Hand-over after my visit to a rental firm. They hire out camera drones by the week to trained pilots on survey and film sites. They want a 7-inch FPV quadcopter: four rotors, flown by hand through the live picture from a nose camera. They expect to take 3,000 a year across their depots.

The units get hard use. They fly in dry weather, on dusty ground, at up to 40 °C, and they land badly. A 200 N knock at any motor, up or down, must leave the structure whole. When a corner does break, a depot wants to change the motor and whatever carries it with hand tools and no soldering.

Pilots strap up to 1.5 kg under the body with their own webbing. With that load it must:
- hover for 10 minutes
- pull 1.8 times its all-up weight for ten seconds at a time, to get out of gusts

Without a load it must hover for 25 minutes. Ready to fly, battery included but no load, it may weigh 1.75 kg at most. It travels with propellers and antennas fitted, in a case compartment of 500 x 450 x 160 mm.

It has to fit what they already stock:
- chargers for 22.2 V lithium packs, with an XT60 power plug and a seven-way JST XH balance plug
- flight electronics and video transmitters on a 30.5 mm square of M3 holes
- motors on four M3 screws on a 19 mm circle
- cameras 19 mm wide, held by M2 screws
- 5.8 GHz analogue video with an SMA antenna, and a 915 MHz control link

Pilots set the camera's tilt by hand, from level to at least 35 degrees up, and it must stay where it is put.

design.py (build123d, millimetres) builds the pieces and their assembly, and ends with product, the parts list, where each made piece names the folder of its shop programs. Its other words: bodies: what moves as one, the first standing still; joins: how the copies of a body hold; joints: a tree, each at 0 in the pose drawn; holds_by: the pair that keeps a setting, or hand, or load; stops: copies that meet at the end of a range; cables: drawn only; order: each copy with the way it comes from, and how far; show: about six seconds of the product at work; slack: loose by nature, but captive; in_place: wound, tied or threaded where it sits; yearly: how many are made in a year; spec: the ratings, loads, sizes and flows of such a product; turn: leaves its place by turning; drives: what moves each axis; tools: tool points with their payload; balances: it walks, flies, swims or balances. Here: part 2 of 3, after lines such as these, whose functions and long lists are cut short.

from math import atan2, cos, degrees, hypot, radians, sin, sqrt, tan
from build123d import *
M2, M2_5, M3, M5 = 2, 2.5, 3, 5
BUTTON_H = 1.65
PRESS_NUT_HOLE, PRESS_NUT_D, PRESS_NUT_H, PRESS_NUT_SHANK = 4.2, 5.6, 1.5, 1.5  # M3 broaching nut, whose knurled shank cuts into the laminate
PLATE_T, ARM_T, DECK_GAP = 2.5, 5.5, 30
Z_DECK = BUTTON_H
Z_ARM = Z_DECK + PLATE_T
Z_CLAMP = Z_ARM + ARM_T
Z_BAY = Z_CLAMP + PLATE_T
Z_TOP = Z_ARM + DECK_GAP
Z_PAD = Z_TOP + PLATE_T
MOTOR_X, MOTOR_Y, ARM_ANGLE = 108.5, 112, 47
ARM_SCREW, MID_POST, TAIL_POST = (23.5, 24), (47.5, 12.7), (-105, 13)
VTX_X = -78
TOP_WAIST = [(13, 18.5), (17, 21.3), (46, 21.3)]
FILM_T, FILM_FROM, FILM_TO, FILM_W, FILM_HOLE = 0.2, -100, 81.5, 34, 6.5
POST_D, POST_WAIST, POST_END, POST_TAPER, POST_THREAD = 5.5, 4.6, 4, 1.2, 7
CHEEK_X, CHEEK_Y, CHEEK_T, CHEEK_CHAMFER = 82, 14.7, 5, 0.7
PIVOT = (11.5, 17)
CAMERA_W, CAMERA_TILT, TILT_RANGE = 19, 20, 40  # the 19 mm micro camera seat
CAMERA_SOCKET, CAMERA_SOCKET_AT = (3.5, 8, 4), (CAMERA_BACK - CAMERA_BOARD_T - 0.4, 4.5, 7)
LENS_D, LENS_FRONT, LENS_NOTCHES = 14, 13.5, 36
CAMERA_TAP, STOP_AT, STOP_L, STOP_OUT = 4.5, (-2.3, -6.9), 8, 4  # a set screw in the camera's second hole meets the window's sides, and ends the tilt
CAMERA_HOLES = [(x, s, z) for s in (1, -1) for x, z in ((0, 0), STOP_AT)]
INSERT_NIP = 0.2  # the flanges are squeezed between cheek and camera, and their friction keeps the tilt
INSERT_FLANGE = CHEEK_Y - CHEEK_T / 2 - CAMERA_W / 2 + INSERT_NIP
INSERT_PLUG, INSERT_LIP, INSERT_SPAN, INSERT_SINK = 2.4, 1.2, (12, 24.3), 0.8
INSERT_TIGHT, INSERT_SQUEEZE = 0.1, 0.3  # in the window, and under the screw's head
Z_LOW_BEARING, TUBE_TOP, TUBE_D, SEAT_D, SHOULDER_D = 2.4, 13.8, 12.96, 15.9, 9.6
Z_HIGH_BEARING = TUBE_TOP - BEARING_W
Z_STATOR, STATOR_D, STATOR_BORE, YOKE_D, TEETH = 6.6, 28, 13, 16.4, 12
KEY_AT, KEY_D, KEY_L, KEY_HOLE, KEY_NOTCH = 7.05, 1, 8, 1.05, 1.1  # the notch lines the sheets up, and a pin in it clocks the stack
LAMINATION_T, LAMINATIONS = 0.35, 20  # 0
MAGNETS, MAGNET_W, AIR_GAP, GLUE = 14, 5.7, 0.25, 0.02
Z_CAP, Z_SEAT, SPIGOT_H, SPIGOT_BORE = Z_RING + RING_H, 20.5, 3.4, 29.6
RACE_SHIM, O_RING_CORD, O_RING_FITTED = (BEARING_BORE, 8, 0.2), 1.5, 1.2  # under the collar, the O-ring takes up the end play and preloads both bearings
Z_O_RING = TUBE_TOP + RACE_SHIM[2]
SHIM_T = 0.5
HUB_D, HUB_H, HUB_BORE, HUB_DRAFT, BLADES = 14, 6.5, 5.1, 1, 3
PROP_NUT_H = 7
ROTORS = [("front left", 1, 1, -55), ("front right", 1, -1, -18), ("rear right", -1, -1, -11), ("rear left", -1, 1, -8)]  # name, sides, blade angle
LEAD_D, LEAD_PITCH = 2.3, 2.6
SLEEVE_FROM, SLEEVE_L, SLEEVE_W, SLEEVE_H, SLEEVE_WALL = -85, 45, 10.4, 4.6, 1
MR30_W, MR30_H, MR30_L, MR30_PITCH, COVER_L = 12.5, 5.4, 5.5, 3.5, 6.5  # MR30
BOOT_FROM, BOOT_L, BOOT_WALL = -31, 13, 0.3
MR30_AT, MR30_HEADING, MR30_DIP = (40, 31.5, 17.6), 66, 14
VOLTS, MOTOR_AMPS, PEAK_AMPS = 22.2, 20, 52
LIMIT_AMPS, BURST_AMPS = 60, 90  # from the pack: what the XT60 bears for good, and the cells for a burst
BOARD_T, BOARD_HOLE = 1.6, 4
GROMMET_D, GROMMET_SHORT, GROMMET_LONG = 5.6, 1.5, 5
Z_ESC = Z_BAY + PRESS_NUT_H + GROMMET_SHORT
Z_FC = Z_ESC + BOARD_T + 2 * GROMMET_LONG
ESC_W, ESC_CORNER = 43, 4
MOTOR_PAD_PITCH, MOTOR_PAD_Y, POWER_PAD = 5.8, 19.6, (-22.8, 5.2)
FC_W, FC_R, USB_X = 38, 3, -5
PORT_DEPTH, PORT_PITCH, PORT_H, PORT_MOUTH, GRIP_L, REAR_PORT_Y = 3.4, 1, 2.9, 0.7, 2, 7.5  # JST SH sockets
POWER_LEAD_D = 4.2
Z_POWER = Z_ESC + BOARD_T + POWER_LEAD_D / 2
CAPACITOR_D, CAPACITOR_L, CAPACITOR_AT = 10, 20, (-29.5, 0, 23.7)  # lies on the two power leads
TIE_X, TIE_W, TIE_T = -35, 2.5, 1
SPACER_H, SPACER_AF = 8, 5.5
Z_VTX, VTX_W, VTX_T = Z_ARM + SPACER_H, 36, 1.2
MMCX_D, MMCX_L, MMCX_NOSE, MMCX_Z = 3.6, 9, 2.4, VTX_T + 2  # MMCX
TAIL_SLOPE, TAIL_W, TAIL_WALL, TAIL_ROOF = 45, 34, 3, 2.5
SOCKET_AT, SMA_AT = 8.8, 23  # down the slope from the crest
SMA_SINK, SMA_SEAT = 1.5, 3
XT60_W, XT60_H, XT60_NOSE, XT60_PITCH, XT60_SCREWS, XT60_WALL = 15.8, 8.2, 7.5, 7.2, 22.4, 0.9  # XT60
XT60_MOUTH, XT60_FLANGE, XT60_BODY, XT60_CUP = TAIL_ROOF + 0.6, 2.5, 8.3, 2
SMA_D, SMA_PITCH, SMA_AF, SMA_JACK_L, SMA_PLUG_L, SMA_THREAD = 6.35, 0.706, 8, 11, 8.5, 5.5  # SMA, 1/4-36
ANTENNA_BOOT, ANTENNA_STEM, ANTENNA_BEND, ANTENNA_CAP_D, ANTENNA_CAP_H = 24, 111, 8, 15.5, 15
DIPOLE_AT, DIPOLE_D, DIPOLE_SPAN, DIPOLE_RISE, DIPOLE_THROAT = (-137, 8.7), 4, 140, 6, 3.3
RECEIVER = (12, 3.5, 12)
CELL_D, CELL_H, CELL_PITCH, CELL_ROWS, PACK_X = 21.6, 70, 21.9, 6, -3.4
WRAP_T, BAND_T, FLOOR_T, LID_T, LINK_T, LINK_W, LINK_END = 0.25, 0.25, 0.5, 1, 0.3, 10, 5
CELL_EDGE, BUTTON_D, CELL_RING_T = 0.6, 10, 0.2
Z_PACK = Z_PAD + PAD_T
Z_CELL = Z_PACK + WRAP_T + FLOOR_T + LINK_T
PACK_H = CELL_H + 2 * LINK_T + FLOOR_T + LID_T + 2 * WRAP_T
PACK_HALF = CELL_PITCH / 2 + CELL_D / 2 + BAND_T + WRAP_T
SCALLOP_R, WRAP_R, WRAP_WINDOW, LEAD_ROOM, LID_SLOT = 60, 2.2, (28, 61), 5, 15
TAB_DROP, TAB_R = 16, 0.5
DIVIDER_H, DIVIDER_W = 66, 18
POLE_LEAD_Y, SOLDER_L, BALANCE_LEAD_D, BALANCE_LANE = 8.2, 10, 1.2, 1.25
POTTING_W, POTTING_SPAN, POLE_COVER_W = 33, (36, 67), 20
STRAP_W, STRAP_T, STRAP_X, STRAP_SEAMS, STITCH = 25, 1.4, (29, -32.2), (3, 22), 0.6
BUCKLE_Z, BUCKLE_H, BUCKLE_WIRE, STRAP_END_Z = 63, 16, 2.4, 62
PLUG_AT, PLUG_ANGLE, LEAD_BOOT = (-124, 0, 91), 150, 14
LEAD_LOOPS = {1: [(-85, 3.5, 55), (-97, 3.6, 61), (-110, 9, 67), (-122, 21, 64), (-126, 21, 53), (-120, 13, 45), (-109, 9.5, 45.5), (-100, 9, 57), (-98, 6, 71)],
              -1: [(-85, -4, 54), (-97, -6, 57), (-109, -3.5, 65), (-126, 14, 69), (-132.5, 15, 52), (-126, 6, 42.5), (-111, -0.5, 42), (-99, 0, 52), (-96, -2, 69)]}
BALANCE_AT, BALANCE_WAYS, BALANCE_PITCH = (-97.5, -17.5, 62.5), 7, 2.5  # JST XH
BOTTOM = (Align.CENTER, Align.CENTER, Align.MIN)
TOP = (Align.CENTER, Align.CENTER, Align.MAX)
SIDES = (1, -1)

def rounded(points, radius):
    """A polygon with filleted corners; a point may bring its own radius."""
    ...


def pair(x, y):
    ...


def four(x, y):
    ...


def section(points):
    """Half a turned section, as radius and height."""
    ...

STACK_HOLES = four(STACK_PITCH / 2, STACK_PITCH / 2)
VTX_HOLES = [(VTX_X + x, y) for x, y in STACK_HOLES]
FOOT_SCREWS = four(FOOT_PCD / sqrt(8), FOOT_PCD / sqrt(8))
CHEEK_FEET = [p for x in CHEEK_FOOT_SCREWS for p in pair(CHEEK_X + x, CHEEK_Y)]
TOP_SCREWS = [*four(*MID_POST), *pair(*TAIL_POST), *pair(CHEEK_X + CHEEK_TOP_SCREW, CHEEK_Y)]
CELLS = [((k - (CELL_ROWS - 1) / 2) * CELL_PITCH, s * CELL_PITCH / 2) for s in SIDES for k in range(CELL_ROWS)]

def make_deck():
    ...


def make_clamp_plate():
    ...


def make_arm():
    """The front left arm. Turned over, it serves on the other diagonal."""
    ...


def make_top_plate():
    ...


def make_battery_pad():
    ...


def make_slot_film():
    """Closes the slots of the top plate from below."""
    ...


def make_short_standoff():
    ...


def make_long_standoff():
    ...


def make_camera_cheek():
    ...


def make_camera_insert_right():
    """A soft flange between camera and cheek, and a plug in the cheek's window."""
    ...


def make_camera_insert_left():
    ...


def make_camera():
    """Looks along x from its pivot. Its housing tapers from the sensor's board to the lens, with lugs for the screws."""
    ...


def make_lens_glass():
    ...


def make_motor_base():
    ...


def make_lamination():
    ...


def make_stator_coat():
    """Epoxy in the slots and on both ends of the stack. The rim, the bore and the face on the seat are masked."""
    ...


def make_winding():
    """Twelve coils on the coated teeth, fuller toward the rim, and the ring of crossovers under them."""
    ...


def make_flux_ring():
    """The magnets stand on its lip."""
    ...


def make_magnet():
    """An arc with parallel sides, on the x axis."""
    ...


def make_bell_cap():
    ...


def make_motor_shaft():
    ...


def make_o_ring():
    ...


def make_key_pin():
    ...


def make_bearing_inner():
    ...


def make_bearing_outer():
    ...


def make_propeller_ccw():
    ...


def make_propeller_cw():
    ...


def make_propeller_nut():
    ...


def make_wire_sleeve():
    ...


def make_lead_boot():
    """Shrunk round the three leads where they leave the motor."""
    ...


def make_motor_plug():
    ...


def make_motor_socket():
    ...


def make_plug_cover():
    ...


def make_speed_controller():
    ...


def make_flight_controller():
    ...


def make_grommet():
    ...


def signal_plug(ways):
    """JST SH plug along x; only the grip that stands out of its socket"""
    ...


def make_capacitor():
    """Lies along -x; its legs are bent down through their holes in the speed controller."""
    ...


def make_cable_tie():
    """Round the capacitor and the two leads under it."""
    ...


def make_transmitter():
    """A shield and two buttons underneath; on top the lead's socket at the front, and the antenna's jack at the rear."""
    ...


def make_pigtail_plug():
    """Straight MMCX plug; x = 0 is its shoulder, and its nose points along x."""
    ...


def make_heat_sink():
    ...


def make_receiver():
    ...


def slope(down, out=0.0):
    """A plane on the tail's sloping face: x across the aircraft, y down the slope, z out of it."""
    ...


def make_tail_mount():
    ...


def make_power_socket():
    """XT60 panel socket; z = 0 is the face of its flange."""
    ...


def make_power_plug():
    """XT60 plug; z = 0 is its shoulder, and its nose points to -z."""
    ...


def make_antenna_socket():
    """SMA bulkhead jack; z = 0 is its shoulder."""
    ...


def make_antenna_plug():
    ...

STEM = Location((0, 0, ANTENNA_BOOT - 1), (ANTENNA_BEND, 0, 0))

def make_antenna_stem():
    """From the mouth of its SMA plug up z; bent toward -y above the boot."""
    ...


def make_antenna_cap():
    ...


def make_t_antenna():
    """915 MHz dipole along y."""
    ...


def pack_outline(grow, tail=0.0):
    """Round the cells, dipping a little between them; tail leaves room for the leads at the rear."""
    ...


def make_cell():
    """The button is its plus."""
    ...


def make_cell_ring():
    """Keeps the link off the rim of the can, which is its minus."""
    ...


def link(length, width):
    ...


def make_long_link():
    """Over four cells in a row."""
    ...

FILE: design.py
def make_cross_link():
    """Over the four front cells."""
    return link(CELL_PITCH + 2 * LINK_END, CELL_PITCH + LINK_W)


POLE_REACH = CELL_D / 2 + BAND_T + 0.1
POLE_X = CELLS[0][0] - POLE_REACH - LINK_T
BAND_X = CELLS[0][0] - CELL_D / 2 - BAND_T
COVER_X, POLE_LEAD_X, Z_SOLDER = BAND_X - LEAD_ROOM + BAND_T, POLE_X - POWER_LEAD_D / 2 + 0.1, CELL_H - TAB_DROP + SOLDER_L


def make_pole_link():
    """Over the two rear cells of a row, then down the pack's end to its lead."""
    x = -POLE_REACH
    with BuildPart() as strip:
        with BuildSketch(Plane.XZ) as side:
            Polygon((CELL_PITCH + LINK_END, 0), (CELL_PITCH + LINK_END, LINK_T), (x - LINK_T, LINK_T), (x - LINK_T, -TAB_DROP), (x, -TAB_DROP), (x, 0), align=None)
            fillet(side.vertices().sort_by_distance((x, 0))[0], TAB_R)
            fillet(side.vertices().sort_by_distance((x - LINK_T, LINK_T))[0], TAB_R + LINK_T)
        extrude(amount=LINK_W / 2, both=True)
    return strip.part


def make_potting():
    """Poured over both tabs and their solder joints. Below them it grips the leads, so that no pull reaches a tab."""
    low, high = POTTING_SPAN
    with BuildPart() as block:
        with BuildSketch(Plane.XY.offset(low)):
            with Locations((BAND_X, 0)):
                Rectangle(BAND_X - COVER_X, POTTING_W, align=(Align.MAX, Align.CENTER))
            add(pack_outline(BAND_T, LEAD_ROOM), mode=Mode.INTERSECT)
            with Locations((POLE_LEAD_X, 0)):
                SlotOverall(BALANCE_WAYS * BALANCE_LANE, BALANCE_LEAD_D, rotation=90, mode=Mode.SUBTRACT)
        extrude(amount=high - low)
        with Locations(*[(POLE_X, s * CELL_PITCH / 2, CELL_H - TAB_DROP) for s in SIDES]):
            Box(1, LINK_W, TAB_DROP, align=(Align.MIN, Align.CENTER, Align.MIN), mode=Mode.SUBTRACT)
        with Locations(*[(*p, Z_SOLDER) for p in pair(POLE_LEAD_X, POLE_LEAD_Y)]):
            Hole(POWER_LEAD_D / 2, Z_SOLDER - low)
    return block.part


def card(length, height):
    with BuildPart() as sheet:
        with BuildSketch():
            RectangleRounded(length, height, 2)
        extrude(amount=BAND_T)
    return sheet.part


def make_pole_cover():
    """Faces the potting in the film's rear window."""
    return card(POLE_COVER_W, POTTING_SPAN[1] - POTTING_SPAN[0])


def make_row_divider():
    """Between the two rows, whose cans are up to 21 V apart."""
    return card((CELL_ROWS - 1) * CELL_PITCH + DIVIDER_W, DIVIDER_H)


def make_group_divider():
    """Between two pairs of cells in a row."""
    return card(DIVIDER_W, DIVIDER_H)


def make_pack_floor():
    with BuildPart() as floor:
        with BuildSketch():
            RectangleRounded(CELL_ROWS * CELL_PITCH - 3, 2 * CELL_PITCH - 5, 9)
        extrude(amount=FLOOR_T)
    return floor.part


def make_pack_lid():
    """Its slot takes the balance leads."""
    with BuildPart() as lid:
        with BuildSketch():
            RectangleRounded(CELL_ROWS * CELL_PITCH - 3, 2 * CELL_PITCH - 5, 9)
            with Locations((-CELL_PITCH, 0)):
                SlotOverall(CELL_ROWS * CELL_PITCH + 10, LID_SLOT, mode=Mode.SUBTRACT)
        extrude(amount=LID_T)
    return lid.part


def make_paper_band():
    with BuildPart() as band:
        extrude(pack_outline(BAND_T), CELL_H - 2)
        extrude(pack_outline(0), CELL_H - 2, mode=Mode.SUBTRACT)
    return band.part


def wrapped(grow, height, radius):
    with BuildPart() as block:
        extrude(pack_outline(grow, LEAD_ROOM), height / 2, both=True)
        fillet(block.faces().filter_by(Axis.Z).edges(), radius)
    return block.part


def make_shrink_film():
    """As shrunk: closed but for an oval at each end."""
    with BuildPart() as film:
        add(wrapped(BAND_T + WRAP_T, PACK_H, WRAP_R))
        add(wrapped(BAND_T, PACK_H - 2 * WRAP_T, WRAP_R - WRAP_T), mode=Mode.SUBTRACT)
        with BuildSketch(Plane.YZ):
            Ellipse(WRAP_WINDOW[0] / 2, WRAP_WINDOW[1] / 2)
        extrude(amount=CELL_ROWS * CELL_PITCH, both=True, mode=Mode.SUBTRACT)
    return film.part


def strap_loop(grow):
    """Drawn in against the edges of the top plate."""
    edge = TOP_WAIST[1][1] + grow
    half = [(edge, Z_TOP - FILM_T - grow, 0.4 + grow), (edge, Z_PAD, 3), (PACK_HALF + grow, Z_PACK + 1.5, 3), (PACK_HALF + grow, Z_PACK + PACK_H + grow, 2 + grow)]
    return rounded([*half, *[(-y, z, r) for y, z, r in reversed(half)]], 0)


def make_strap():
    """Under the top plate and over the pack, through the buckle on -y, and back over the top onto its own pile."""
    t, y, top = STRAP_T, PACK_HALF, Z_PACK + PACK_H
    bar = BUCKLE_WIRE / 2
    with BuildPart() as strap:
        with BuildSketch(Plane.YZ):
            add(strap_loop(t))
            with BuildSketch(mode=Mode.PRIVATE) as flap:
                add(rounded([(-y - 2 * t, BUCKLE_Z, 0.3), (0, BUCKLE_Z, 0.3), (0, STRAP_END_Z, 0.3), (y + 2 * t, STRAP_END_Z, 0.5), (y + 2 * t, top + 2 * t), (-y - 2 * t, top + 2 * t)], 4.8))
            add(flap.sketch)
            with Locations((-y - t, BUCKLE_Z - 16)):
                Rectangle(2 * t, 16)
            with Locations((-y, BUCKLE_Z)):
                Rectangle(12, BUCKLE_H, mode=Mode.SUBTRACT)
            with Locations(*[(-y - bar - 0.8, BUCKLE_Z + s * BUCKLE_H / 2) for s in SIDES]):
                Circle(bar + 0.85)
                Circle(bar, mode=Mode.SUBTRACT)
            add(strap_loop(0), mode=Mode.SUBTRACT)
            # Stitched across: at the hem, at both ends of the hook tape, and twice on the buckle's tab
            with Locations(*[(y + 2 * t, STRAP_END_Z + z) for z in STRAP_SEAMS], (-y / 4, top + 2 * t), *[(-y - 2 * t, BUCKLE_Z - BUCKLE_H + z) for z in (-5, 3)]):
                Circle(STITCH / 2, mode=Mode.SUBTRACT)
        extrude(amount=STRAP_W / 2, both=True)
    return strap.part


def make_buckle():
    with BuildPart() as buckle:
        with BuildSketch(Plane.XZ, mode=Mode.PRIVATE) as loop:
            RectangleRounded(STRAP_W + 5, BUCKLE_H, 2.4)
        with BuildSketch(Plane.YZ):
            with Locations((0, BUCKLE_H / 2)):
                Circle(BUCKLE_WIRE / 2)
        sweep(path=loop.sketch.wire())
    return buckle.part


def make_balance_plug():
    """Its leads leave along z."""
    width = (BALANCE_WAYS + 0.3) * BALANCE_PITCH
    with BuildPart() as plug:
        Box(width, 4, 7.6)
        with Locations((0, 0.4, 3.3)):
            Box(width + 1.6, 5.4, 1)
        with Locations((0, 0, 3.8)), GridLocations(BALANCE_PITCH, 0, BALANCE_WAYS, 1):
            Box(1.7, 2.4, 3, align=TOP, mode=Mode.SUBTRACT)
        with Locations((0, -2, -2.6)), GridLocations(BALANCE_PITCH, 0, BALANCE_WAYS, 1):
            Box(1, 2, 2.6, mode=Mode.SUBTRACT)
    return plug.part


# ---- Standard parts
def screw(d, length, head, key, socket_depth):
    with BuildPart() as bolt:
        revolve(section([(0, -length), (d * 0.38, -length), (d / 2, d * 0.12 - length), (d / 2, 0), *head, (0, head[-1][1])]), Axis.Z)
        with BuildSketch(Plane.XY.offset(head[-1][1])):
            RegularPolygon(key / 2, 6, major_radius=False)
        extrude(amount=-socket_depth, mode=Mode.SUBTRACT)
    return bolt.part


def button_screw(d, length):
    r, h, key = {M3: (2.85, BUTTON_H, 2), M2_5: (2.35, 1.4, 1.5)}[d]
    return screw(d, length, [(r, 0), (r, 0.15 * h), (0.9 * r, 0.42 * h), (0.7 * r, 0.75 * h), (0.45 * r, h)], key, 0.65 * h)


def make_camera_screw():
    return screw(M2, 8, [(1.9, 0), (1.9, 1.8), (1.75, 2)], 1.5, 1)


def make_stop_screw():
    with BuildPart() as grub:
        Cylinder(M2 / 2, STOP_L, align=TOP)
        chamfer(grub.edges().sort_by(Axis.Z)[0], 0.24)
        with BuildSketch():
            RegularPolygon(0.45, 6, major_radius=False)
        extrude(amount=-1.5, mode=Mode.SUBTRACT)
    return grub.part


def washer(bore, outside, thick):
    with BuildPart() as ring:
        Cylinder(outside / 2, thick, align=BOTTOM)
        Hole(bore / 2)
    return ring.part


def hexagon(bore, across, height):
    with BuildPart() as nut:
        with BuildSketch():
            RegularPolygon(across / 2, 6, major_radius=False)
            Circle(bore / 2, mode=Mode.SUBTRACT)
        extrude(amount=height)
    return nut.part


def make_press_nut():
    with BuildPart() as nut:
        Cylinder(PRESS_NUT_D / 2, PRESS_NUT_H, align=BOTTOM)
        Cylinder(PRESS_NUT_HOLE / 2, PRESS_NUT_SHANK, align=TOP)
        Hole(M3 / 2)
    return nut.part


# ---- Places
OVER = Rot(180, 0, 0)
HEADINGS = [degrees(atan2(sy * sin(radians(ARM_ANGLE)), sx * cos(radians(ARM_ANGLE)))) for _, sx, sy, _ in ROTORS]
ARMS = [Pos(0, 0, Z_ARM) * Rot(0, 0, 90 - 90 * sx) * (Pos() if sx == sy else Pos(0, 0, ARM_T) * OVER) for _, sx, sy, _ in ROTORS]
STATORS = [Pos(sx * MOTOR_X, sy * MOTOR_Y, Z_CLAMP) * Rot(0, 0, heading) for (_, sx, sy, _), heading in zip(ROTORS, HEADINGS)]
BELLS = [Pos(sx * MOTOR_X, sy * MOTOR_Y, Z_CLAMP) * Rot(0, 0, angle) for _, sx, sy, angle in ROTORS]
POLES = [[bell * Pos(0, 0, Z_STATOR) * Rot(0, 0, k * 360 / MAGNETS) for k in range(MAGNETS)] for bell in BELLS]
MR30S = [Pos(sx * MR30_AT[0], sy * MR30_AT[1], MR30_AT[2]) * Rot(0, 0, sy * (90 + sx * (MR30_HEADING - 90))) * Rot(0, MR30_DIP, 0) for _, sx, sy, _ in ROTORS]
BACK = Rot(0, 0, 180)
STACK_PORTS = [Pos(ESC_W / 2 - PORT_MOUTH, 0, Z_ESC + BOARD_T + PORT_H / 2), Pos(FC_W / 2 - PORT_MOUTH, 0, Z_FC - PORT_H / 2)]
CAMERA_PORT = Pos(FC_W / 2 - PORT_MOUTH, 0, Z_FC + BOARD_T + PORT_H / 2)
REAR_PORTS = [Pos(0, s * REAR_PORT_Y, 0) * BACK * CAMERA_PORT for s in SIDES]
CHEEKS = [Pos(CHEEK_X, s * CHEEK_Y + CHEEK_T / 2, Z_ARM) * Rot(90, 0, 0) for s in SIDES]
CAMERA_AT = (CHEEK_X + PIVOT[0], 0, Z_ARM + PIVOT[1])
CAMERA = Pos(CAMERA_AT) * Rot(0, -CAMERA_TILT, 0)
INSERT_Y = CAMERA_W / 2 - INSERT_NIP
CAMERA_SCREW_Y = INSERT_Y + INSERT_FLANGE + INSERT_PLUG - INSERT_SINK - INSERT_SQUEEZE
PIGTAIL = Pos(VTX_X - VTX_W / 2, 0, Z_VTX + MMCX_Z)
SOCKET = slope(SOCKET_AT, -TAIL_ROOF).location
SMA = slope(SMA_AT, -SMA_SINK - SMA_SEAT).location
ANTENNA = SMA * Pos(0, 0, SMA_JACK_L - SMA_THREAD)
PLUG = Plane(PLUG_AT, x_dir=(0, 1, 0), z_dir=(-cos(radians(PLUG_ANGLE)), 0, -sin(radians(PLUG_ANGLE)))).location
# The plug swings over on its leads until it faces the socket, and is then pushed home.
PLUG_TURN, PLUG_PUSH = 360 - TAIL_SLOPE - PLUG_ANGLE, XT60_NOSE + 0.5
PLUG_CHORD = slope(SOCKET_AT, XT60_MOUTH - TAIL_ROOF + PLUG_PUSH).origin - Vector(PLUG_AT)
PLUG_PIVOT = Vector(PLUG_AT) + PLUG_CHORD / 2 + PLUG_CHORD.cross(Vector(0, 1, 0)) / (2 * tan(radians(PLUG_TURN / 2)))
BALANCE = Pos(BALANCE_AT) * Rot(-20, 14, 0)
RECEIVER_AT = (-116, RECEIVER[1] / 2 + TAIL_WALL - TAIL_W / 2, Z_ARM + RECEIVER[2] / 2)
PACK = Pos(PACK_X, 0, Z_CELL)
# Pairs of cells stand plus up and plus down in turn, from the plus pole at the rear left round to the minus pole at the rear right.
PLUS_UP = [(k // 2 % 2 == 0) == (s > 0) for s in SIDES for k in range(CELL_ROWS)]
CELL_PLACES = [PACK * Pos(x, y, 0) * (Pos() if up else Pos(0, 0, CELL_H) * OVER) for (x, y), up in zip(CELLS, PLUS_UP)]
GROUP_GAPS = [(x * CELL_PITCH, s * CELL_PITCH / 2) for s in SIDES for x in (-1, 1)]
STRAPS = [Pos(STRAP_X[0], 0, 0), Pos(STRAP_X[1], 0, 0) * BACK]

if __name__ == "__main__":
    arm, cheek, short_post, long_post = make_arm(), make_camera_cheek(), make_short_standoff(), make_long_standoff()
    base, lamination, winding, ring, magnet = make_motor_base(), make_lamination(), make_winding(), make_flux_ring(), make_magnet()
    cap, shaft, inner, outer = make_bell_cap(), make_motor_shaft(), make_bearing_inner(), make_bearing_outer()

    coat, key_pin, race_shim, o_ring = make_stator_coat(), make_key_pin(), washer(*RACE_SHIM), make_o_ring()
    cw, ccw, prop_nut, shim = make_propeller_cw(), make_propeller_ccw(), make_propeller_nut(), washer(2.7, 6, SHIM_T)
    sleeve, plug, socket, cover = make_wire_sleeve(), make_motor_plug(), make_motor_socket(), make_plug_cover()
    press_nut, grommet, thin_nut, spacer = make_press_nut(), make_grommet(), hexagon(M3, 5.5, 1.5), hexagon(M3, SPACER_AF, SPACER_H)
    cell, cell_ring, long_link, pole_link, strap, buckle = make_cell(), make_cell_ring(), make_long_link(), make_pole_link(), make_strap(), make_buckle()
    m3 = {length: button_screw(M3, length) for length in (5, 6, 8, 10, 12, 16, 30)}
    m2_5 = {length: button_screw(M2_5, length) for length in (5, 6)}
    m2, stop, stack_plug, boot, divider = make_camera_screw(), make_stop_screw(), signal_plug(8), make_lead_boot(), make_group_divider()
    below = lambda points: [Pos(x, y, Z_DECK) * OVER for x, y in points]

    assembly = Compound(children=[
        Pos(0, 0, Z_DECK) * make_deck(),  # Deck-1
        *[place * arm for place in ARMS],  # Arm
        Pos(0, 0, Z_CLAMP) * make_clamp_plate(),  # Clamp plate-1
        *[Pos(x, y, Z_BAY) * press_nut for x, y in (*STACK_HOLES, *four(*ARM_SCREW))],  # Press nut
        *[place * m3[12] for place in below(four(*ARM_SCREW))],  # Arm screw
        *[place * m3[16] for place in below(four(*MID_POST))],  # Post screw
        *[place * m3[30] for place in below(STACK_HOLES)],  # Stack screw
        *[Pos(x, y, Z_BAY) * short_post for x, y in four(*MID_POST)],  # Short standoff
        *[Pos(x, y, Z_ARM) * long_post for x, y in pair(*TAIL_POST)],  # Long standoff
        Pos(0, 0, Z_TOP) * make_top_plate(),  # Top plate-1
        Pos(0, 0, Z_TOP - FILM_T) * make_slot_film(),  # Slot film-1
        Pos(0, 0, Z_PAD) * make_battery_pad(),  # Battery pad-1
        *[Pos(x, y, Z_PAD) * m3[8] for x, y in TOP_SCREWS[:6]],  # Plate screw
        *[place * m3[8] for place in below(pair(*TAIL_POST))],  # Plate screw
        *[place * cheek for place in CHEEKS],  # Camera cheek
        *[Pos(x, y, Z_PAD) * m3[6] for x, y in TOP_SCREWS[6:]],  # Short screw
        *[place * m3[6] for place in below([*CHEEK_FEET, *VTX_HOLES])],  # Short screw
        Pos(CHEEK_X, INSERT_Y, Z_ARM) * Rot(90, 180, 0) * make_camera_insert_left(),  # Camera insert left-1
        Pos(CHEEK_X, -INSERT_Y, Z_ARM) * Rot(90, 0, 0) * make_camera_insert_right(),  # Camera insert right-1
        CAMERA * make_camera(),  # Camera-1
        CAMERA * Pos(LENS_FRONT - 1, 0, 0) * Rot(0, 90, 0) * make_lens_glass(),  # Lens glass-1
        *[CAMERA * Pos(0, s * CAMERA_SCREW_Y, 0) * Rot(-90 * s, 0, 0) * m2 for s in SIDES],  # Camera screw
        *[CAMERA * Pos(STOP_AT[0], s * (CAMERA_W / 2 + STOP_OUT), STOP_AT[1]) * Rot(-90 * s, 0, 0) * stop for s in SIDES],  # Stop screw
        *[place * base for place in STATORS],  # Motor base
        *[place * Pos(x, y, -ARM_T) * OVER * m3[10] for place in STATORS for x, y in FOOT_SCREWS],  # Motor screw
        *[place * Pos(0, 0, Z_STATOR + k * LAMINATION_T) * lamination for place in STATORS for k in range(LAMINATIONS)],  # Lamination
        *[place * Pos(KEY_AT, 0, Z_STATOR - KEY_L / 2) * key_pin for place in STATORS],  # Key pin
        *[place * Pos(0, 0, Z_STATOR) * coat for place in STATORS],  # Stator coat
        *[place * Pos(0, 0, Z_STATOR) * winding for place in STATORS],  # Winding
        *[place * Pos(0, 0, z) * outer for place in STATORS for z in (Z_LOW_BEARING, Z_HIGH_BEARING)],  # Bearing outer
        *[place * Pos(0, 0, z) * inner for place in BELLS for z in (Z_LOW_BEARING, Z_HIGH_BEARING)],  # Bearing inner
        *[place * shaft for place in BELLS],  # Motor shaft
        *[place * cap for place in BELLS],  # Bell cap
        *[place * ring for place in BELLS],  # Flux ring
        *[place * magnet for poles in POLES for place in poles[0::2]],  # Magnet
        *[place * magnet for poles in POLES for place in poles[1::2]],  # Magnet south
        *[place * Pos(0, 0, TUBE_TOP) * race_shim for place in BELLS],  # Race shim
        *[place * Pos(0, 0, Z_O_RING + O_RING_FITTED / 2) * o_ring for place in BELLS],  # O-ring
        *[place * Pos(0, 0, Z_LOW_BEARING - SHIM_T) * shim for place in BELLS],  # Shaft shim
        *[place * Pos(0, 0, Z_LOW_BEARING - SHIM_T) * OVER * m2_5[6] for place in BELLS],  # Shaft screw
        *[place * Pos(0, 0, Z_SEAT) * cw for place in BELLS[0::2]],  # Propeller CW
        *[place * Pos(0, 0, Z_SEAT) * ccw for place in BELLS[1::2]],  # Propeller CCW
        *[place * Pos(0, 0, Z_SEAT + HUB_H) * prop_nut for place in BELLS],  # Propeller nut
        *[place * Pos(SLEEVE_FROM, 0, 0) * sleeve for place in STATORS],  # Wire sleeve
        *[place * Pos(BOOT_FROM, 0, SLEEVE_H / 2) * boot for place in STATORS],  # Lead boot
        *[place * plug for place in MR30S],  # Motor plug
        *[place * BACK * socket for place in MR30S],  # Motor socket
        *[place * way * Pos(MR30_L, 0, 0) * cover for place in MR30S for way in (Pos(), BACK)],  # Plug cover
        Pos(0, 0, Z_ESC) * make_speed_controller(),  # Speed controller-1
        Pos(0, 0, Z_FC) * make_flight_controller(),  # Flight controller-1
        *[Pos(x, y, Z_ESC - GROMMET_SHORT) * grommet for x, y in STACK_HOLES],  # Grommet
        *[Pos(x, y, Z_FC + BOARD_T + GROMMET_SHORT) * OVER * grommet for x, y in STACK_HOLES],  # Grommet
        *[Pos(x, y, Z_FC + BOARD_T + GROMMET_SHORT) * thin_nut for x, y in STACK_HOLES],  # Stack nut
        Pos(CAPACITOR_AT) * make_capacitor(),  # Capacitor-1
        Pos(TIE_X, 0, 0) * make_cable_tie(),  # Cable tie-1
        *[port * stack_plug for port in STACK_PORTS],  # Stack plug
        REAR_PORTS[0] * signal_plug(5),  # Video plug-1
        REAR_PORTS[1] * signal_plug(4),  # Rear plug-1
        CAMERA_PORT * signal_plug(3),  # Camera plug-1
        *[Pos(x, y, Z_ARM) * spacer for x, y in VTX_HOLES],  # Spacer
        Pos(VTX_X, 0, Z_VTX) * make_transmitter(),  # Transmitter-1
        Pos(VTX_X, 0, Z_VTX + VTX_T) * make_heat_sink(),  # Heat sink-1
        *[Pos(x, y, Z_VTX + VTX_T) * m3[5] for x, y in VTX_HOLES],  # Transmitter screw
        make_tail_mount(),  # Tail mount-1
        SOCKET * make_power_socket(),  # Power socket-1
        *[SOCKET * Pos(s * XT60_SCREWS / 2, 0, TAIL_ROOF) * m2_5[5] for s in SIDES],  # Socket screw
        SMA * make_antenna_socket(),  # Antenna socket-1
        PIGTAIL * make_pigtail_plug(),  # Pigtail plug-1
        SMA * Pos(0, 0, SMA_SEAT) * hexagon(SMA_D, SMA_AF, 2),  # Antenna nut-1
        ANTENNA * make_antenna_plug(),  # Antenna plug-1
        ANTENNA * make_antenna_stem(),  # Antenna stem-1
        ANTENNA * STEM * Pos(0, 0, ANTENNA_STEM) * make_antenna_cap(),  # Antenna cap-1
        Pos(DIPOLE_AT[0], 0, DIPOLE_AT[1]) * make_t_antenna(),  # T antenna-1
        Pos(RECEIVER_AT) * make_receiver(),  # Receiver-1
        *[place * cell for place in CELL_PLACES],  # Cell
        *[place * Pos(0, 0, CELL_H - CELL_RING_T) * cell_ring for place in CELL_PLACES],  # Cell ring
        *[PACK * Pos(-CELL_PITCH, s * CELL_PITCH / 2, -LINK_T) * long_link for s in SIDES],  # Long link
        *[PACK * Pos(CELL_PITCH, s * CELL_PITCH / 2, CELL_H) * long_link for s in SIDES],  # Long link
        PACK * Pos(2 * CELL_PITCH, 0, -LINK_T) * make_cross_link(),  # Cross link-1
        *[PACK * Pos(CELLS[0][0], s * CELL_PITCH / 2, CELL_H) * pole_link for s in SIDES],  # Pole link
        PACK * Pos(0, BAND_T / 2, CELL_H / 2) * Plane.XZ.location * make_row_divider(),  # Row divider-1
        *[PACK * Pos(x - BAND_T / 2, y, CELL_H / 2) * Plane.YZ.location * divider for x, y in GROUP_GAPS],  # Group divider
        PACK * make_potting(),  # Potting-1
        PACK * Pos(COVER_X - BAND_T, 0, sum(POTTING_SPAN) / 2) * Plane.YZ.location * make_pole_cover(),  # Pole cover-1
        PACK * Pos(0, 0, -LINK_T - FLOOR_T) * make_pack_floor(),  # Pack floor-1
        PACK * Pos(0, 0, CELL_H + LINK_T) * make_pack_lid(),  # Pack lid-1
        PACK * Pos(0, 0, 1) * make_paper_band(),  # Paper band-1
        Pos(PACK_X, 0, Z_PACK + PACK_H / 2) * make_shrink_film(),  # Shrink film-1
        PLUG * make_power_plug(),  # Power plug-1
        BALANCE * make_balance_plug(),  # Balance plug-1
        *[place * strap for place in STRAPS],  # Strap
        *[place * Pos(0, -PACK_HALF - BUCKLE_WIRE / 2 - 0.8, BUCKLE_Z) * buckle for place in STRAPS],  # Buckle
    ])


# ---- Wiring
RED, DOWN = "#d93a2b plastic", (0, 0, -1)


def wire(d, finish, *points):
    """A cable through places on the frame. A point is a place, a place and a way, or a body, a place and a way."""
    full = [p if isinstance(p[0], str) else ("frame", *p) if len(p) == 2 else ("frame", p, None) for p in points]
    spots = [Vector(p[1]) for p in full]
    ways = [Vector(p[2]) if p[2] is not None else (spots[k] - spots[max(k - 1, 0)]).normalized() + (spots[k + 1] - spots[k]).normalized() for k, p in enumerate(full)]
    return {"d": d, "finish": finish, "through": [[p[0], list(spot), list(way.normalized())] for p, spot, way in zip(full, spots, ways)]}


def at(place, point, way):
    spot = (place * Pos(point)).position
    return tuple(spot), tuple((place * Pos(Vector(point) + Vector(way))).position - spot)


def loom(colours, *points, ends=(0, 1, 0)):
    """Thin wires side by side along y; their ends lie in a row along ends."""
    rows = [Vector(0, 1, 0)] * (len(points) - 1) + [Vector(ends)]
    shift = lambda p, row, k: tuple(Vector(p) + row * PORT_PITCH * (k - (len(colours) - 1) / 2))
    return [wire(PORT_PITCH - 0.1, f"{colour} plastic", *[(*p[:-2], shift(p[-2], row, k), p[-1]) for p, row in zip(points, rows)]) for k, colour in enumerate(colours)]


def motor_wiring():
    cables, end, z_pad = [], MR30_L + COVER_L, Z_ESC + BOARD_T + LEAD_D / 2
    for (_, sx, sy, _), motor, plug in zip(ROTORS, STATORS, MR30S):
        for k in (-1, 0, 1):
            side = k * LEAD_PITCH
            cables.append(wire(LEAD_D, "black rubber", at(motor, (-10.5, side, 4.3), (-1, 0, -0.45)), at(motor, (BOOT_FROM + BOOT_L, side, SLEEVE_H / 2), (-1, 0, 0)),
                               at(motor, (SLEEVE_FROM + SLEEVE_L, side, SLEEVE_H / 2), (-1, 0, 0)), at(motor, (SLEEVE_FROM, side, SLEEVE_H / 2), (-1, 0, 0)),
                               at(plug, (end, k * MR30_PITCH, 0), (-1, 0, 0)), at(plug, (MR30_L + 2, k * MR30_PITCH, 0), (-1, 0, 0))))
            lane = 1 - k * sx * sy
            pad = (sx * (2.5 - lane) * MOTOR_PAD_PITCH, sy * MOTOR_PAD_Y, z_pad)
            cables.append(wire(LEAD_D, "black rubber", at(plug, (-MR30_L - 2, k * MR30_PITCH, 0), (-1, 0, 0)), at(plug, (-end, k * MR30_PITCH, 0), (-1, 0, 0)),
                               ((sx * (17.5 - 0.5 * lane), sy * (8.6 - 2.6 * lane), 21.6), (-sx, 0, 0)),
                               ((sx * (10.6 - 3.6 * lane), sy * 14.5, 20.6), (0, sy, -0.25)), (pad, (sx * 1.5 * (lane == 0), sy, -0.2))))
    return cables


def power_wiring():
    """Red is plus, on +y and at the square end of both halves of the XT60."""
    cables = []
    for s, colour in ((1, RED), (-1, "black rubber")):
        y, pad = s * XT60_PITCH / 2, s * POWER_PAD[1]
        cables.append(wire(POWER_LEAD_D, colour, at(SOCKET, (y, 0, -10.5), (0, 0, -1)), ((-101.5, pad, 13.5), (1, 0, -1.2)), ((-89, pad, 6.7), (1, 0, 0)), ((-62, pad, 6.7), (1, 0, 0)),
                           ((TIE_X - 3, pad, Z_POWER), (1, 0, 0)), ((POWER_PAD[0], pad, Z_POWER), (1, 0, 0))))
        from_pole = [at(PACK, (POLE_LEAD_X, s * POLE_LEAD_Y, z), DOWN) for z in (Z_SOLDER, POTTING_SPAN[0] - 2)]
        into_plug = [("plug", *at(PLUG, (y, 0, XT60_BODY + z), (0, 0, -1))) for z in (LEAD_BOOT, -XT60_CUP)]
        cables.append(wire(POWER_LEAD_D, colour, *from_pole, *LEAD_LOOPS[s], *into_plug))
        cables.append(wire(POWER_LEAD_D + 0.5, "black rubber", *into_plug))
    return cables


def balance_wiring():
    """One lead from each link: up between the cells from those underneath, along the lid's slot, and down through the potting."""
    cables, rear, top = [], PACK_X + POLE_LEAD_X, Z_CELL + CELL_H + 0.7
    for k in range(BALANCE_WAYS):
        n = k - BALANCE_WAYS // 2
        s, lane, x = -1 if n < 0 else 1, n * BALANCE_LANE, PACK_X + (2, 1, 0, -2)[abs(n)] * CELL_PITCH
        edge = s * (CELL_PITCH / 2 - LINK_W / 2 + 0.7)
        tap = [((x, edge, top), (-1, -0.5 * s, 0))] if n % 2 else [((x, edge, Z_CELL), (0, 0, 1)), ((x + 1, s * 2.5, top - 4.5), (0, 0, 1))]
        cables.append(wire(BALANCE_LEAD_D, RED if k == BALANCE_WAYS - 1 else "black rubber", *tap, ((x - 4, lane, top), (-1, 0, 0)),
                           ((rear + 3.5, lane, top), (-1, 0, 0)), ((rear, lane, top - 3.5), DOWN), ((rear, lane, Z_CELL + POTTING_SPAN[0]), DOWN),
                           ((-84, -4 + n * 1.3, 68 - n * 0.6), (-1, -0.6, 0.1)), ((-92 + n * 1.3, -12 + n * 0.6, 88), (-0.6, -1, 0)),
                           at(BALANCE, (n * BALANCE_PITCH * 0.7, 0, 15), DOWN), at(BALANCE, (n * BALANCE_PITCH, 0, 0.8), DOWN)))
    return cables


def signal_wiring():
    vtx_port = (VTX_X + VTX_W / 2 - 0.9, 0, Z_VTX + VTX_T + 1.5)
    leave = lambda port, way=1: at(port, (GRIP_L, 0, 0), (way, 0, 0))
    back = at(CAMERA * Pos(CAMERA_SOCKET_AT), (-CAMERA_SOCKET[0], 0, 0), (1, 0, 0))
    return [
        *loom(("black", "red", *["white"] * 4, "yellow", "green"), leave(STACK_PORTS[0]), ((ESC_W / 2 + 5, 0, (Z_ESC + BOARD_T + Z_FC) / 2), (0, 0, 1)), leave(STACK_PORTS[1], -1)),
        *loom(("red", "black", "yellow"), leave(CAMERA_PORT), ((34, 0, 23), (1, 0, -0.8)), ((58, 0, 7), (1, 0, -0.1)), ((72, 2, 14), (0.5, 0.2, 1)), ("camera", *back)),
        *loom(("red", "black", "yellow", "black", "white"), leave(REAR_PORTS[0]), ((-46, REAR_PORT_Y - 0.3, 28.5), (-1, 0, -0.3)), ((-55, 3, 20), (-0.5, -0.8, -1.2)), (vtx_port, (-1, 0, 0))),
        *loom(("red", "black", "white", "blue"), leave(REAR_PORTS[1]), ((-47, -REAR_PORT_Y, 28.5), (-1, 0, -0.3)), ((-56, -9.7, 17), (-0.15, 0, -1)), ((-64, -9.7, 5.3), (-1, 0, 0)),
              ((-94, -9.7, 5.3), (-1, 0, 0)), ((-104, -5.9, 5.3), (-1, 0.1, 0)), ((RECEIVER_AT[0], RECEIVER_AT[1] + RECEIVER[1] / 2, 8), (0, -1, 0)), ends=(-1, 0, 0)),
        # The pigtail makes one turn in the tail: slack to plug it in before the transmitter is lowered.
        wire(1.8, "black rubber", at(PIGTAIL, (-MMCX_L, 0, 0), (-1, 0, 0)), ((-111.5, 0.5, 15), (-1, 0.2, -0.15)), ((-118, 6, 13), (0, 1, -0.25)), ((-113, 11, 10.5), (1, 0, -0.25)),
             ((-107.5, 5, 8), (0, -1, -0.2)), ((-113, -0.5, 7), (-1, 0, 0.1)), at(SMA, (0, 0, -5), (0, 0, 1))),
        wire(1.1, "black rubber", ((RECEIVER_AT[0] - RECEIVER[0] / 2, RECEIVER_AT[1], 6), (-1, 0.8, 0)), ((-128, -1.5, 7), (-1, 0.6, 0.2)), ((DIPOLE_AT[0] + 3.2, 0, DIPOLE_AT[1]), (-1, 0, 0))),
    ]


# ---- Assembly
def copies(name, first, last=None):
    return [f"{name}-{k}" for k in range(first, (last or first) + 1)]


def of_motor(name, k, count=1):
    return copies(name, k * count + 1, (k + 1) * count)


def standard(name):
    return {"bought": name, "finish": "stainless steel"}


def put(names, way=(0, 0, 1), travel=40):
    return {"put": names if isinstance(names, list) else [names], "from": list(way), "travel": travel}


def propeller(k):
    return f"Propeller {'CCW' if k % 2 else 'CW'}-{k // 2 + 1}"


def magnets(k):
    """North and south in turn, round one bell."""
    return [name for both in zip(of_motor("Magnet", k, MAGNETS // 2), of_motor("Magnet south", k, MAGNETS // 2)) for name in both]


def rotor_copies(k):
    single = ("Motor shaft", "Bell cap", "Flux ring", "O-ring", "Race shim", "Shaft shim", "Shaft screw", "Propeller nut")
    return [*[f"{name}-{k + 1}" for name in single], *magnets(k), *of_motor("Bearing inner", k, 2), propeller(k)]


def motor_joins(k):
    base, ring, cap, shaft, coat = (f"{name}-{k + 1}" for name in ("Motor base", "Flux ring", "Bell cap", "Motor shaft", "Stator coat"))
    plug, socket, sheets = f"Motor plug-{k + 1}", f"Motor socket-{k + 1}", of_motor("Lamination", k, LAMINATIONS)
    return [
        *[[outer, base, "press"] for outer in of_motor("Bearing outer", k, 2)],
        *[[upper, lower, "glue"] for lower, upper in zip(sheets, sheets[1:])],  # their bonding varnish is baked on a keyed mandrel
        [coat, sheets[-1], "glue"], [f"Winding-{k + 1}", coat, "glue"],  # fused on; wound and varnished
        *[[sheet, base, "glue"] for sheet in sheets], [f"Key pin-{k + 1}", base, "glue"],
        *[[magnet, ring, "glue"] for magnet in magnets(k)],  # the bell is then balanced with a dab of putty, which isn't drawn
        [cap, ring, "press"], [cap, ring, "glue"],  # with retaining compound
        [shaft, cap, "press"],
        [f"Shaft screw-{k + 1}", shaft, "glue"], *[[screw, base, "glue"] for screw in of_motor("Motor screw", k, 4)],  # thread locker
        [f"Wire sleeve-{k + 1}", f"Arm-{k + 1}", "glue"],  # by double-sided tape
        # The halves hold by their sprung contacts, and the covers clip on
        [plug, socket, "press"], *[[cover, half, "press"] for cover, half in zip(of_motor("Plug cover", k, 2), (plug, socket))],
    ]


OUT_OF_TAIL = tuple(slope(0).z_dir)
INTO_TAIL = tuple(-slope(0).z_dir)


def motor_steps(k):
    outers, inners, n = of_motor("Bearing outer", k, 2), of_motor("Bearing inner", k, 2), k + 1
    # Each magnet comes up inside the ring, and then out between two fingers of the cap.
    poles = [{"put": [magnet], "path": [list(at(place, (0, 0, 0), (-2.5, 0, 0))[1]), [0, 0, -10]]} for magnet, place in zip(magnets(k), POLES[k])]
    return [
        {"group": f"stator {n}", "steps": [*[put(sheet, travel=10) for sheet in of_motor("Lamination", k, LAMINATIONS)],
                                           {"put": [f"Stator coat-{n}"], "in_place": "poured"}, {"put": [f"Winding-{n}"], "in_place": "wound"}]},
        {"group": f"bell {n}", "steps": [{"put": [f"Flux ring-{n}"]}, put(f"Bell cap-{n}", travel=10), put(f"Motor shaft-{n}", DOWN, 32), *poles,
                                         put(f"O-ring-{n}", DOWN, 15), put(f"Race shim-{n}", DOWN, 15)]},
        {"group": f"motor {n}", "steps": [{"put": [f"Motor base-{n}"]}, put([outers[0], inners[0]], DOWN, 10), put([outers[1], inners[1]], travel=10), put(f"Key pin-{n}", DOWN, 15),
                                          put(f"@stator {n}", travel=15), put(f"@bell {n}", travel=20), put(f"Shaft shim-{n}", DOWN, 5), put(f"Shaft screw-{n}", DOWN, 10)]},
        put(f"@motor {n}"), put(of_motor("Motor screw", k, 4), DOWN, 15),
    ]


def plug_steps(k):
    n, outward = k + 1, Vector(at(MR30S[k], (0, 0, 0), (1, 0, 0))[1])
    covers = of_motor("Plug cover", k, 2)
    return [{"group": f"motor plug {n}", "steps": [{"put": [f"Motor socket-{n}"]}, put(covers[1], -outward, 10), put(f"Motor plug-{n}", outward, 10), put(covers[0], outward, 10)]},
            put(f"@motor plug {n}")]


def link_welds():
    rows = [copies("Cell", 1, CELL_ROWS), copies("Cell", CELL_ROWS + 1, 2 * CELL_ROWS)]
    spans = [(f"{name}-{first + k}", row[a:b]) for name, first, a, b in (("Long link", 1, 0, 4), ("Long link", 3, 2, 6), ("Pole link", 1, 0, 2)) for k, row in enumerate(rows)]
    return [[strip, cell, "weld"] for strip, cells in (*spans, ("Cross link-1", rows[0][4:] + rows[1][4:])) for cell in cells]


def divider_joins():
    cells = copies("Cell", 1, len(CELLS))
    beside = [cells[row + k:row + k + 2] for row in (0, CELL_ROWS) for k in (1, 3)]
    return [*[["Row divider-1", cell, "glue"] for cell in cells], *[[f"Group divider-{n}", cell, "glue"] for n, two in enumerate(beside, 1) for cell in two]]


def made(folder, material, finish, **more):
    return {"folder": folder, "material": material, "finish": finish, **more}


def bought(name, finish, material, grams, **more):
    return {"bought": name, "finish": finish, "material": material, "grams": grams, **more}


def thread(male, d, pitch, start, end):
    return {"male": male, "d": d, "pitch": pitch, "from": list(start), "to": list(end)}


def post_threads(length):
    return [thread(False, M3, 0.5, (0, 0, 0), (0, 0, POST_THREAD)), thread(False, M3, 0.5, (0, 0, length), (0, 0, length - POST_THREAD))]


LAMINATE, CARBON, ANODISED = "FR4", "#232426 plastic", "#2a2b2e anodised"
YELLOW, SMOKE, PAPER, BLACK_STEEL = "#f2bc3c plastic", "#5d6163 plastic", "#7fa194 card", "blackened steel"
BEARING, MR30, STRAP, CAMERA_UNIT = "ball bearing 694ZZ 4 x 11 x 4", "MR30 three-pole connector 30 A", "hook-and-loop battery strap 25 x 330 with buckle", "FPV camera 19 mm, 4.5 to 27 V, 1 W"
VIDEO_ANTENNA = "5.8 GHz circular antenna, SMA, 150 long"
TORQUE_PER_AMP, THRUST = 0.00735, 25.5  # N m of a 1300 rpm/V winding, and N of one rotor at full power

product = {
    "name": "7-inch FPV quadcopter",
    "yearly": 3000,
    "pieces": {
        "Deck": made("deck", LAMINATE, CARBON),
        "Arm": made("arm", LAMINATE, CARBON),
        "Clamp plate": made("clamp_plate", LAMINATE, CARBON),
        "Top plate": made("top_plate", LAMINATE, CARBON),
        "Slot film": made("slot_film", "PET", "#9aa0a3 plastic"),
        "Battery pad": made("battery_pad", "rubber", "black rubber"),
        "Short standoff": made("short_standoff", "aluminium 6061-T6", ANODISED, threads=post_threads(Z_TOP - Z_BAY)),
        "Long standoff": made("long_standoff", "aluminium 6061-T6", ANODISED, threads=post_threads(DECK_GAP)),
        "Camera cheek": made("camera_cheek", "aluminium 6061-T6", ANODISED),
        "Camera insert left": made("camera_insert_left", "TPU", "black rubber"),
        "Camera insert right": made("camera_insert_right", "TPU", "black rubber"),
        "Tail mount": made("tail_mount", "PA12", "#26282b plastic"),
        "Motor base": made("motor_base", "aluminium 7075-T6", ANODISED),
        "Bell cap": made("bell_cap", "aluminium 7075-T6", ANODISED),
        "Flux ring": made("flux_ring", "mild steel S235", "#303134 paint"),
        "Motor shaft": made("motor_shaft", "stainless steel 303", "stainless steel"),
        "Lamination": made("lamination", "electrical steel M270-35A", "steel"),
        "Propeller CW": made("propeller_cw", "PC", SMOKE),
        "Propeller CCW": made("propeller_ccw", "PC", SMOKE),
        "Wire sleeve": made("wire_sleeve", "PVC", "#1d2023 plastic"),
        "Heat sink": made("heat_sink", "aluminium 6063-T6", ANODISED),
        "Speed controller": made("speed_controller", "FR4", "#1a1b1d plastic"),
        "Flight controller": made("flight_controller", "FR4", "#1a1b1d plastic"),
        "Long link": made("long_link", "copper", "copper"),
        "Cross link": made("cross_link", "copper", "copper"),
        "Pole link": made("pole_link", "copper", "copper"),
        "Cell ring": made("cell_ring", "card", PAPER),
        "Pole cover": made("pole_cover", "card", PAPER),
        "Row divider": made("row_divider", "card", PAPER),
        "Group divider": made("group_divider", "card", PAPER),

        "Pack floor": made("pack_floor", "card", PAPER),
        "Pack lid": made("pack_lid", "card", PAPER),
        "Winding": bought("motor winding, enamelled copper wire 0.7, 12 coils, 1300 rpm/V, 52 A", "copper", "copper", 9),
        "Stator coat": bought("epoxy resin coating powder, fused on 0.2 thick", "#5f9168 plastic", "resin", 0.4),
        "Key pin": standard("ISO2338 1x8"),
        "Magnet": bought("arc magnet N52H 5.7 x 7 x 1.7, north inside", "nickel", "steel", 0.52),
        "Magnet south": bought("arc magnet N52H 5.7 x 7 x 1.7, south inside", "nickel", "steel", 0.52),
        "O-ring": {"bought": "ORING 4x1.5", "finish": "black rubber"},
        "Race shim": bought("shim ring DIN 988 4 x 8 x 0.2", "steel", "steel", 0.06),
        "Bearing outer": bought(BEARING, "steel", "steel", 1.3),
        "Bearing inner": bought(BEARING, "steel", "steel", 0.4),
        "Shaft shim": {"bought": "ISO7089 M2.5", "finish": "brass"},
        "Shaft screw": standard("ISO7380 M2.5x6"),
        "Propeller nut": bought("flanged nylon-insert nut DIN 6926 M5", BLACK_STEEL, "steel", 2, threads=[thread(False, M5, 0.8, (0, 0, 0), (0, 0, PROP_NUT_H))]),
        "Press nut": bought("broaching nut M3 with knurled shank, for a 4.2 hole in laminate", BLACK_STEEL, "steel", 0.3,
                            threads=[thread(False, M3, 0.5, (0, 0, PRESS_NUT_H), (0, 0, -PRESS_NUT_SHANK))]),
        "Arm screw": standard("ISO7380 M3x12"),
        "Post screw": standard("ISO7380 M3x16"),
        "Stack screw": standard("ISO7380 M3x30"),
        "Plate screw": standard("ISO7380 M3x8"),
        "Short screw": standard("ISO7380 M3x6"),
        "Motor screw": standard("ISO7380 M3x10"),
        "Transmitter screw": standard("ISO7380 M3x5"),
        "Socket screw": standard("ISO7380 M2.5x5"),
        "Camera screw": standard("ISO4762 M2x8"),
        "Stop screw": {"bought": "ISO4026 M2x8", "finish": BLACK_STEEL},
        "Stack nut": {"bought": "ISO4035 M3", "finish": BLACK_STEEL},
        "Spacer": bought("aluminium hexagon spacer M3 x 8", ANODISED, "aluminium", 0.4, threads=[thread(False, M3, 0.5, (0, 0, 0), (0, 0, SPACER_H))]),
        "Grommet": bought("damping grommet M3 for a 4 mm hole", "#4c5563 rubber", "silicone", 0.15),
        "Capacitor": bought("electrolytic capacitor 1000 uF 35 V, 10 x 20", "black plastic", "aluminium", 2.6),
        "Cable tie": bought("cable tie 2.5 x 100, cut off", "black plastic", "PA6", 0.2),
        "Stack plug": bought("JST SH plug, 8 ways", "white plastic", "PA6", 0.1),
        "Video plug": bought("JST SH plug, 5 ways", "white plastic", "PA6", 0.06),
        "Rear plug": bought("JST SH plug, 4 ways", "white plastic", "PA6", 0.05),
        "Camera plug": bought("JST SH plug, 3 ways", "white plastic", "PA6", 0.04),
        "Lead boot": bought("heat-shrink tube 6 mm, 13 long", "black rubber", "rubber", 0.1),
        "Motor plug": bought(MR30 + ", plug", YELLOW, "PA6", 1.1),
        "Motor socket": bought(MR30 + ", socket", YELLOW, "PA6", 1.4),
        "Plug cover": bought(MR30 + ", cover", "#6c7075 plastic", "PA6", 0.3),
        "Camera": bought(CAMERA_UNIT, "#1c1d20 plastic", "ABS", 8.5,
                         threads=[thread(False, M2, 0.4, (x, s * CAMERA_W / 2, z), (x, s * (CAMERA_W / 2 - CAMERA_TAP), z)) for x, s, z in CAMERA_HOLES]),
        "Lens glass": bought(CAMERA_UNIT, "#23262f plastic", "glass", 0.3),
        "Transmitter": bought("video transmitter 5.8 GHz 2.5 W, 7 to 26 V", "#c9c8b6 plastic", "FR4", 10),
        "Receiver": bought("radio receiver 915 MHz, 5 V 0.5 W", "black plastic", "FR4", 1.5),
        "Power socket": bought(f"XT60 panel socket {LIMIT_AMPS} A", YELLOW, "PA6", 5, threads=[thread(False, M2_5, 0.45, (s * XT60_SCREWS / 2, 0, 0), (s * XT60_SCREWS / 2, 0, -XT60_FLANGE)) for s in SIDES]),
        "Power plug": bought(f"XT60 plug {LIMIT_AMPS} A", YELLOW, "PA6", 3.5),
        "Balance plug": bought("JST XH plug, 7 ways", "white plastic", "PA6", 0.8),
        "Pigtail plug": bought("straight MMCX plug, crimped on the pigtail", "brass", "brass", 0.5),
        "Antenna socket": bought("SMA bulkhead jack with MMCX pigtail", "brass", "brass", 3, threads=[thread(True, SMA_D, SMA_PITCH, (0, 0, 0), (0, 0, SMA_JACK_L))]),
        "Antenna nut": bought("SMA lock nut 1/4-36", "brass", "brass", 0.4, threads=[thread(False, SMA_D, SMA_PITCH, (0, 0, 0), (0, 0, 2))]),
        "Antenna plug": bought(VIDEO_ANTENNA, "brass", "brass", 2.5, threads=[thread(False, SMA_D, SMA_PITCH, (0, 0, 0), (0, 0, SMA_THREAD))]),
        "Antenna stem": bought(VIDEO_ANTENNA, "#1b1c1e plastic", "copper", 7.5),
        "Antenna cap": bought(VIDEO_ANTENNA, "#4a4e54 plastic", "ABS", 4),
        "T antenna": bought("915 MHz T antenna", "black rubber", "rubber", 3.5),
        "Cell": bought("lithium-ion cell 21700, 3.7 V 4200 mAh 45 A", "#7d8388 plastic", "steel", 69),
        "Potting": bought("polyurethane potting resin", "black plastic", "resin", 3.6),
        "Paper band": bought("self-adhesive insulating paper tape 68 x 0.25", PAPER, "card", 6),
        "Shrink film": bought("PVC heat-shrink band 120 flat", "#0d0e10 plastic", "PVC", 11, flexible=True),
        "Strap": bought(STRAP, "#1f1f21 fabric", "fabric", 8),
        "Buckle": bought(STRAP, "chrome", "steel", 3),
    },
    "bodies": {
        "frame": ["Deck-1"],
        **{f"{name} rotor": rotor_copies(k) for k, (name, *_) in enumerate(ROTORS)},
        "camera": ["Camera-1", "Lens glass-1", *copies("Camera screw", 1, 2), *copies("Stop screw", 1, 2)],
        "plug": ["Power plug-1"],
    },
    "joins": [
        *[[nut, "Clamp plate-1", "press"] for nut in copies("Press nut", 1, 8)],
        *[[screw, "Camera-1", "glue"] for screw in (*copies("Camera screw", 1, 2), *copies("Stop screw", 1, 2))],  # thread locker
        *[[nut, screw, "glue"] for nut, screw in zip(copies("Stack nut", 1, 4), copies("Stack screw", 1, 4))],  # thread locker
        *[join for k in range(len(ROTORS)) for join in motor_joins(k)],
        *link_welds(),  # by laser
        ["Slot film-1", "Top plate-1", "glue"], ["Battery pad-1", "Top plate-1", "glue"], ["Receiver-1", "Tail mount-1", "glue"],  # by double-sided tape
        ["Heat sink-1", "Transmitter-1", "glue"], ["T antenna-1", "Tail mount-1", "snap"], *[["Tail mount-1", post, "press"] for post in copies("Long standoff", 1, 2)],
        ["Pigtail plug-1", "Transmitter-1", "press"],  # it holds by its sprung ring
        ["Capacitor-1", "Speed controller-1", "solder"], ["Cable tie-1", "Capacitor-1", "tie"],
        *[["Potting-1", held, "glue"] for held in (*copies("Pole link", 1, 2), "Paper band-1", "Pole cover-1")],
        *[[ring, cell, "glue"] for ring, cell in zip(copies("Cell ring", 1, len(CELLS)), copies("Cell", 1, len(CELLS)))],
        *[["Paper band-1", cell, "glue"] for cell in copies("Cell", 1, len(CELLS))],
        *divider_joins(),
        *[["Pack floor-1", strip, "glue"] for strip in (*copies("Long link", 1, 2), "Cross link-1")],
        *[["Pack lid-1", strip, "glue"] for strip in (*copies("Long link", 3, 4), *copies("Pole link", 1, 2))],
        # The straps are drawn tight through their buckles, and close by hook and loop
        *[[strap, held, "tie"] for strap in copies("Strap", 1, 2) for held in ("Shrink film-1", "Top plate-1")],
    ],
    "joints": [
        *[{"name": name, "type": "hinge", "on": "frame", "moves": f"{name} rotor", "at": [sx * MOTOR_X, sy * MOTOR_Y, Z_CLAMP + Z_STATOR], "axis": [0, 0, -sx * sy]} for name, sx, sy, _ in ROTORS],
        {"name": "camera tilt", "type": "hinge", "on": "frame", "moves": "camera", "at": list(CAMERA_AT), "axis": [0, -1, 0],
         "range": [-CAMERA_TILT, TILT_RANGE - CAMERA_TILT], "holds_by": ["Camera-1", "Camera insert left-1"]},
        # The plug hangs free on its leads; this joint is only the way that a hand takes it to the socket
        {"name": "power plug", "type": "turn-slide", "on": "frame", "moves": "plug", "at": list(PLUG_PIVOT), "axis": list(INTO_TAIL), "about": [0, -1, 0],
         "range": {"turn": [0, PLUG_TURN], "slide": [0, PLUG_PUSH]}, "slack": True},
    ],
    "stops": [{"joint": "camera tilt", "at": end, "between": ["Stop screw-1", "Camera cheek-1"]} for end in (-CAMERA_TILT, TILT_RANGE - CAMERA_TILT)],
    "drives": [{"joint": name, "by": [f"Winding-{k + 1}", magnets(k)[0]], "rated": round(MOTOR_AMPS * TORQUE_PER_AMP, 2), "peak": round(PEAK_AMPS * TORQUE_PER_AMP, 2), "speed": 173000}
               for k, (name, *_) in enumerate(ROTORS)],
    "tools": [{"on": "Deck-1", "at": [0, 0, Z_DECK], "payload_kg": 1.5}],  # the user straps the load under the deck; it has no carrier
    "balances": True,
    # Rails: 22.2 V from the pack, by 12 AWG leads and the XT60 to the speed controller, and 0.7 A on by the stack lead.
    #   The flight controller reads the shunts, and takes the throttle back to hold the pack to 60 A (the XT60's rating), or 90 A (the cells') for ten seconds.
    #   Speed controller: 10 V 0.1 A for the gates, 3.3 V 0.06 A for its processors.
    #   Flight controller: 12 V 0.9 A for the transmitter, 5 V 0.5 A for camera and receiver, 3.3 V 0.15 A for its chips.
    # Each motor: its own bridge of six 40 V, 1.8 milliohm MOSFETs, by three 18 AWG tails, an MR30 and three leads in the arm's sleeve.
    #   The same leads give the rotor's angle by back-EMF, and brake it.
    # Gyro and barometer sit on the flight controller; throttles and the shunts' reading pass by the stack lead.
    # Camera: three wires to the front socket. Transmitter: five wires, and receiver: four, to the rear sockets; each has coax to its antenna.
    # There is no stop button: the radio disarms the bridges, and the XT60 isolates.
    # The pack has no fuse or cut-off, which would drop the aircraft: the flight controller warns of low volts, and the charger watches the balance leads.
    # A loaded hover takes 14 A a motor and 28 A from the pack; all four at their rated 20 A take about 48 A, and the bridges then lose 11 W.
    # The 52 A peak is one motor's, for the moment in which it speeds up; each contact of its MR30 conducts for two thirds of a turn.
    "cables": [*motor_wiring(), *power_wiring(), *balance_wiring(), *signal_wiring()],
    "order": [
        {"put": ["Deck-1"]}, *[put(arm) for arm in copies("Arm", 1, 4)],
        {"group": "clamp", "steps": [{"put": ["Clamp plate-1"]}, put(copies("Press nut", 1, 8), travel=5)]}, put("@clamp"),
        put([*copies("Arm screw", 1, 4), *copies("Stack screw", 1, 4)], DOWN),
        put([*copies("Short standoff", 1, 4), *copies("Long standoff", 1, 2), *copies("Spacer", 1, 4)]),
        put([*copies("Post screw", 1, 4), *copies("Plate screw", 7, 8), *copies("Short screw", 7, 10)], DOWN, 20),
        *[step for k in range(len(ROTORS)) for step in motor_steps(k)],
        # The tail goes on with its leads soldered to the socket and trailing forward; the transmitter later bridges them.
        {"group": "tail", "steps": [
            {"put": ["Tail mount-1"]}, {"put": ["Power socket-1"], "path": [[(XT60_MOUTH + 0.1) * v for v in INTO_TAIL], [-0.3, 0, -10], [-2, 0, -2], [0, 0, -30]]}, put(copies("Socket screw", 1, 2), OUT_OF_TAIL, 10),
            put("Antenna socket-1", INTO_TAIL, 30), put("Antenna nut-1", OUT_OF_TAIL, 15), put("Receiver-1", DOWN, 20), put("T antenna-1", DOWN, 10)]},
        put("@tail"),
        {"group": "lower board", "steps": [{"put": ["Speed controller-1"]}, put(copies("Grommet", 1, 4), travel=10), put("Capacitor-1")]}, put("@lower board"),
        {"group": "upper board", "steps": [{"put": ["Flight controller-1"]}, put(copies("Grommet", 5, 8), DOWN, 10)]}, put("@upper board", (0, 0, 1)),
        put(copies("Stack nut", 1, 4)), {"put": ["Cable tie-1"], "in_place": "tied"}, put(copies("Wire sleeve", 1, 4)), {"put": copies("Lead boot", 1, 4), "in_place": "threaded"},
        put([*copies("Stack plug", 1, 2), "Camera plug-1"], (1, 0, 0), 5), put(["Video plug-1", "Rear plug-1"], (-1, 0, 0), 5),
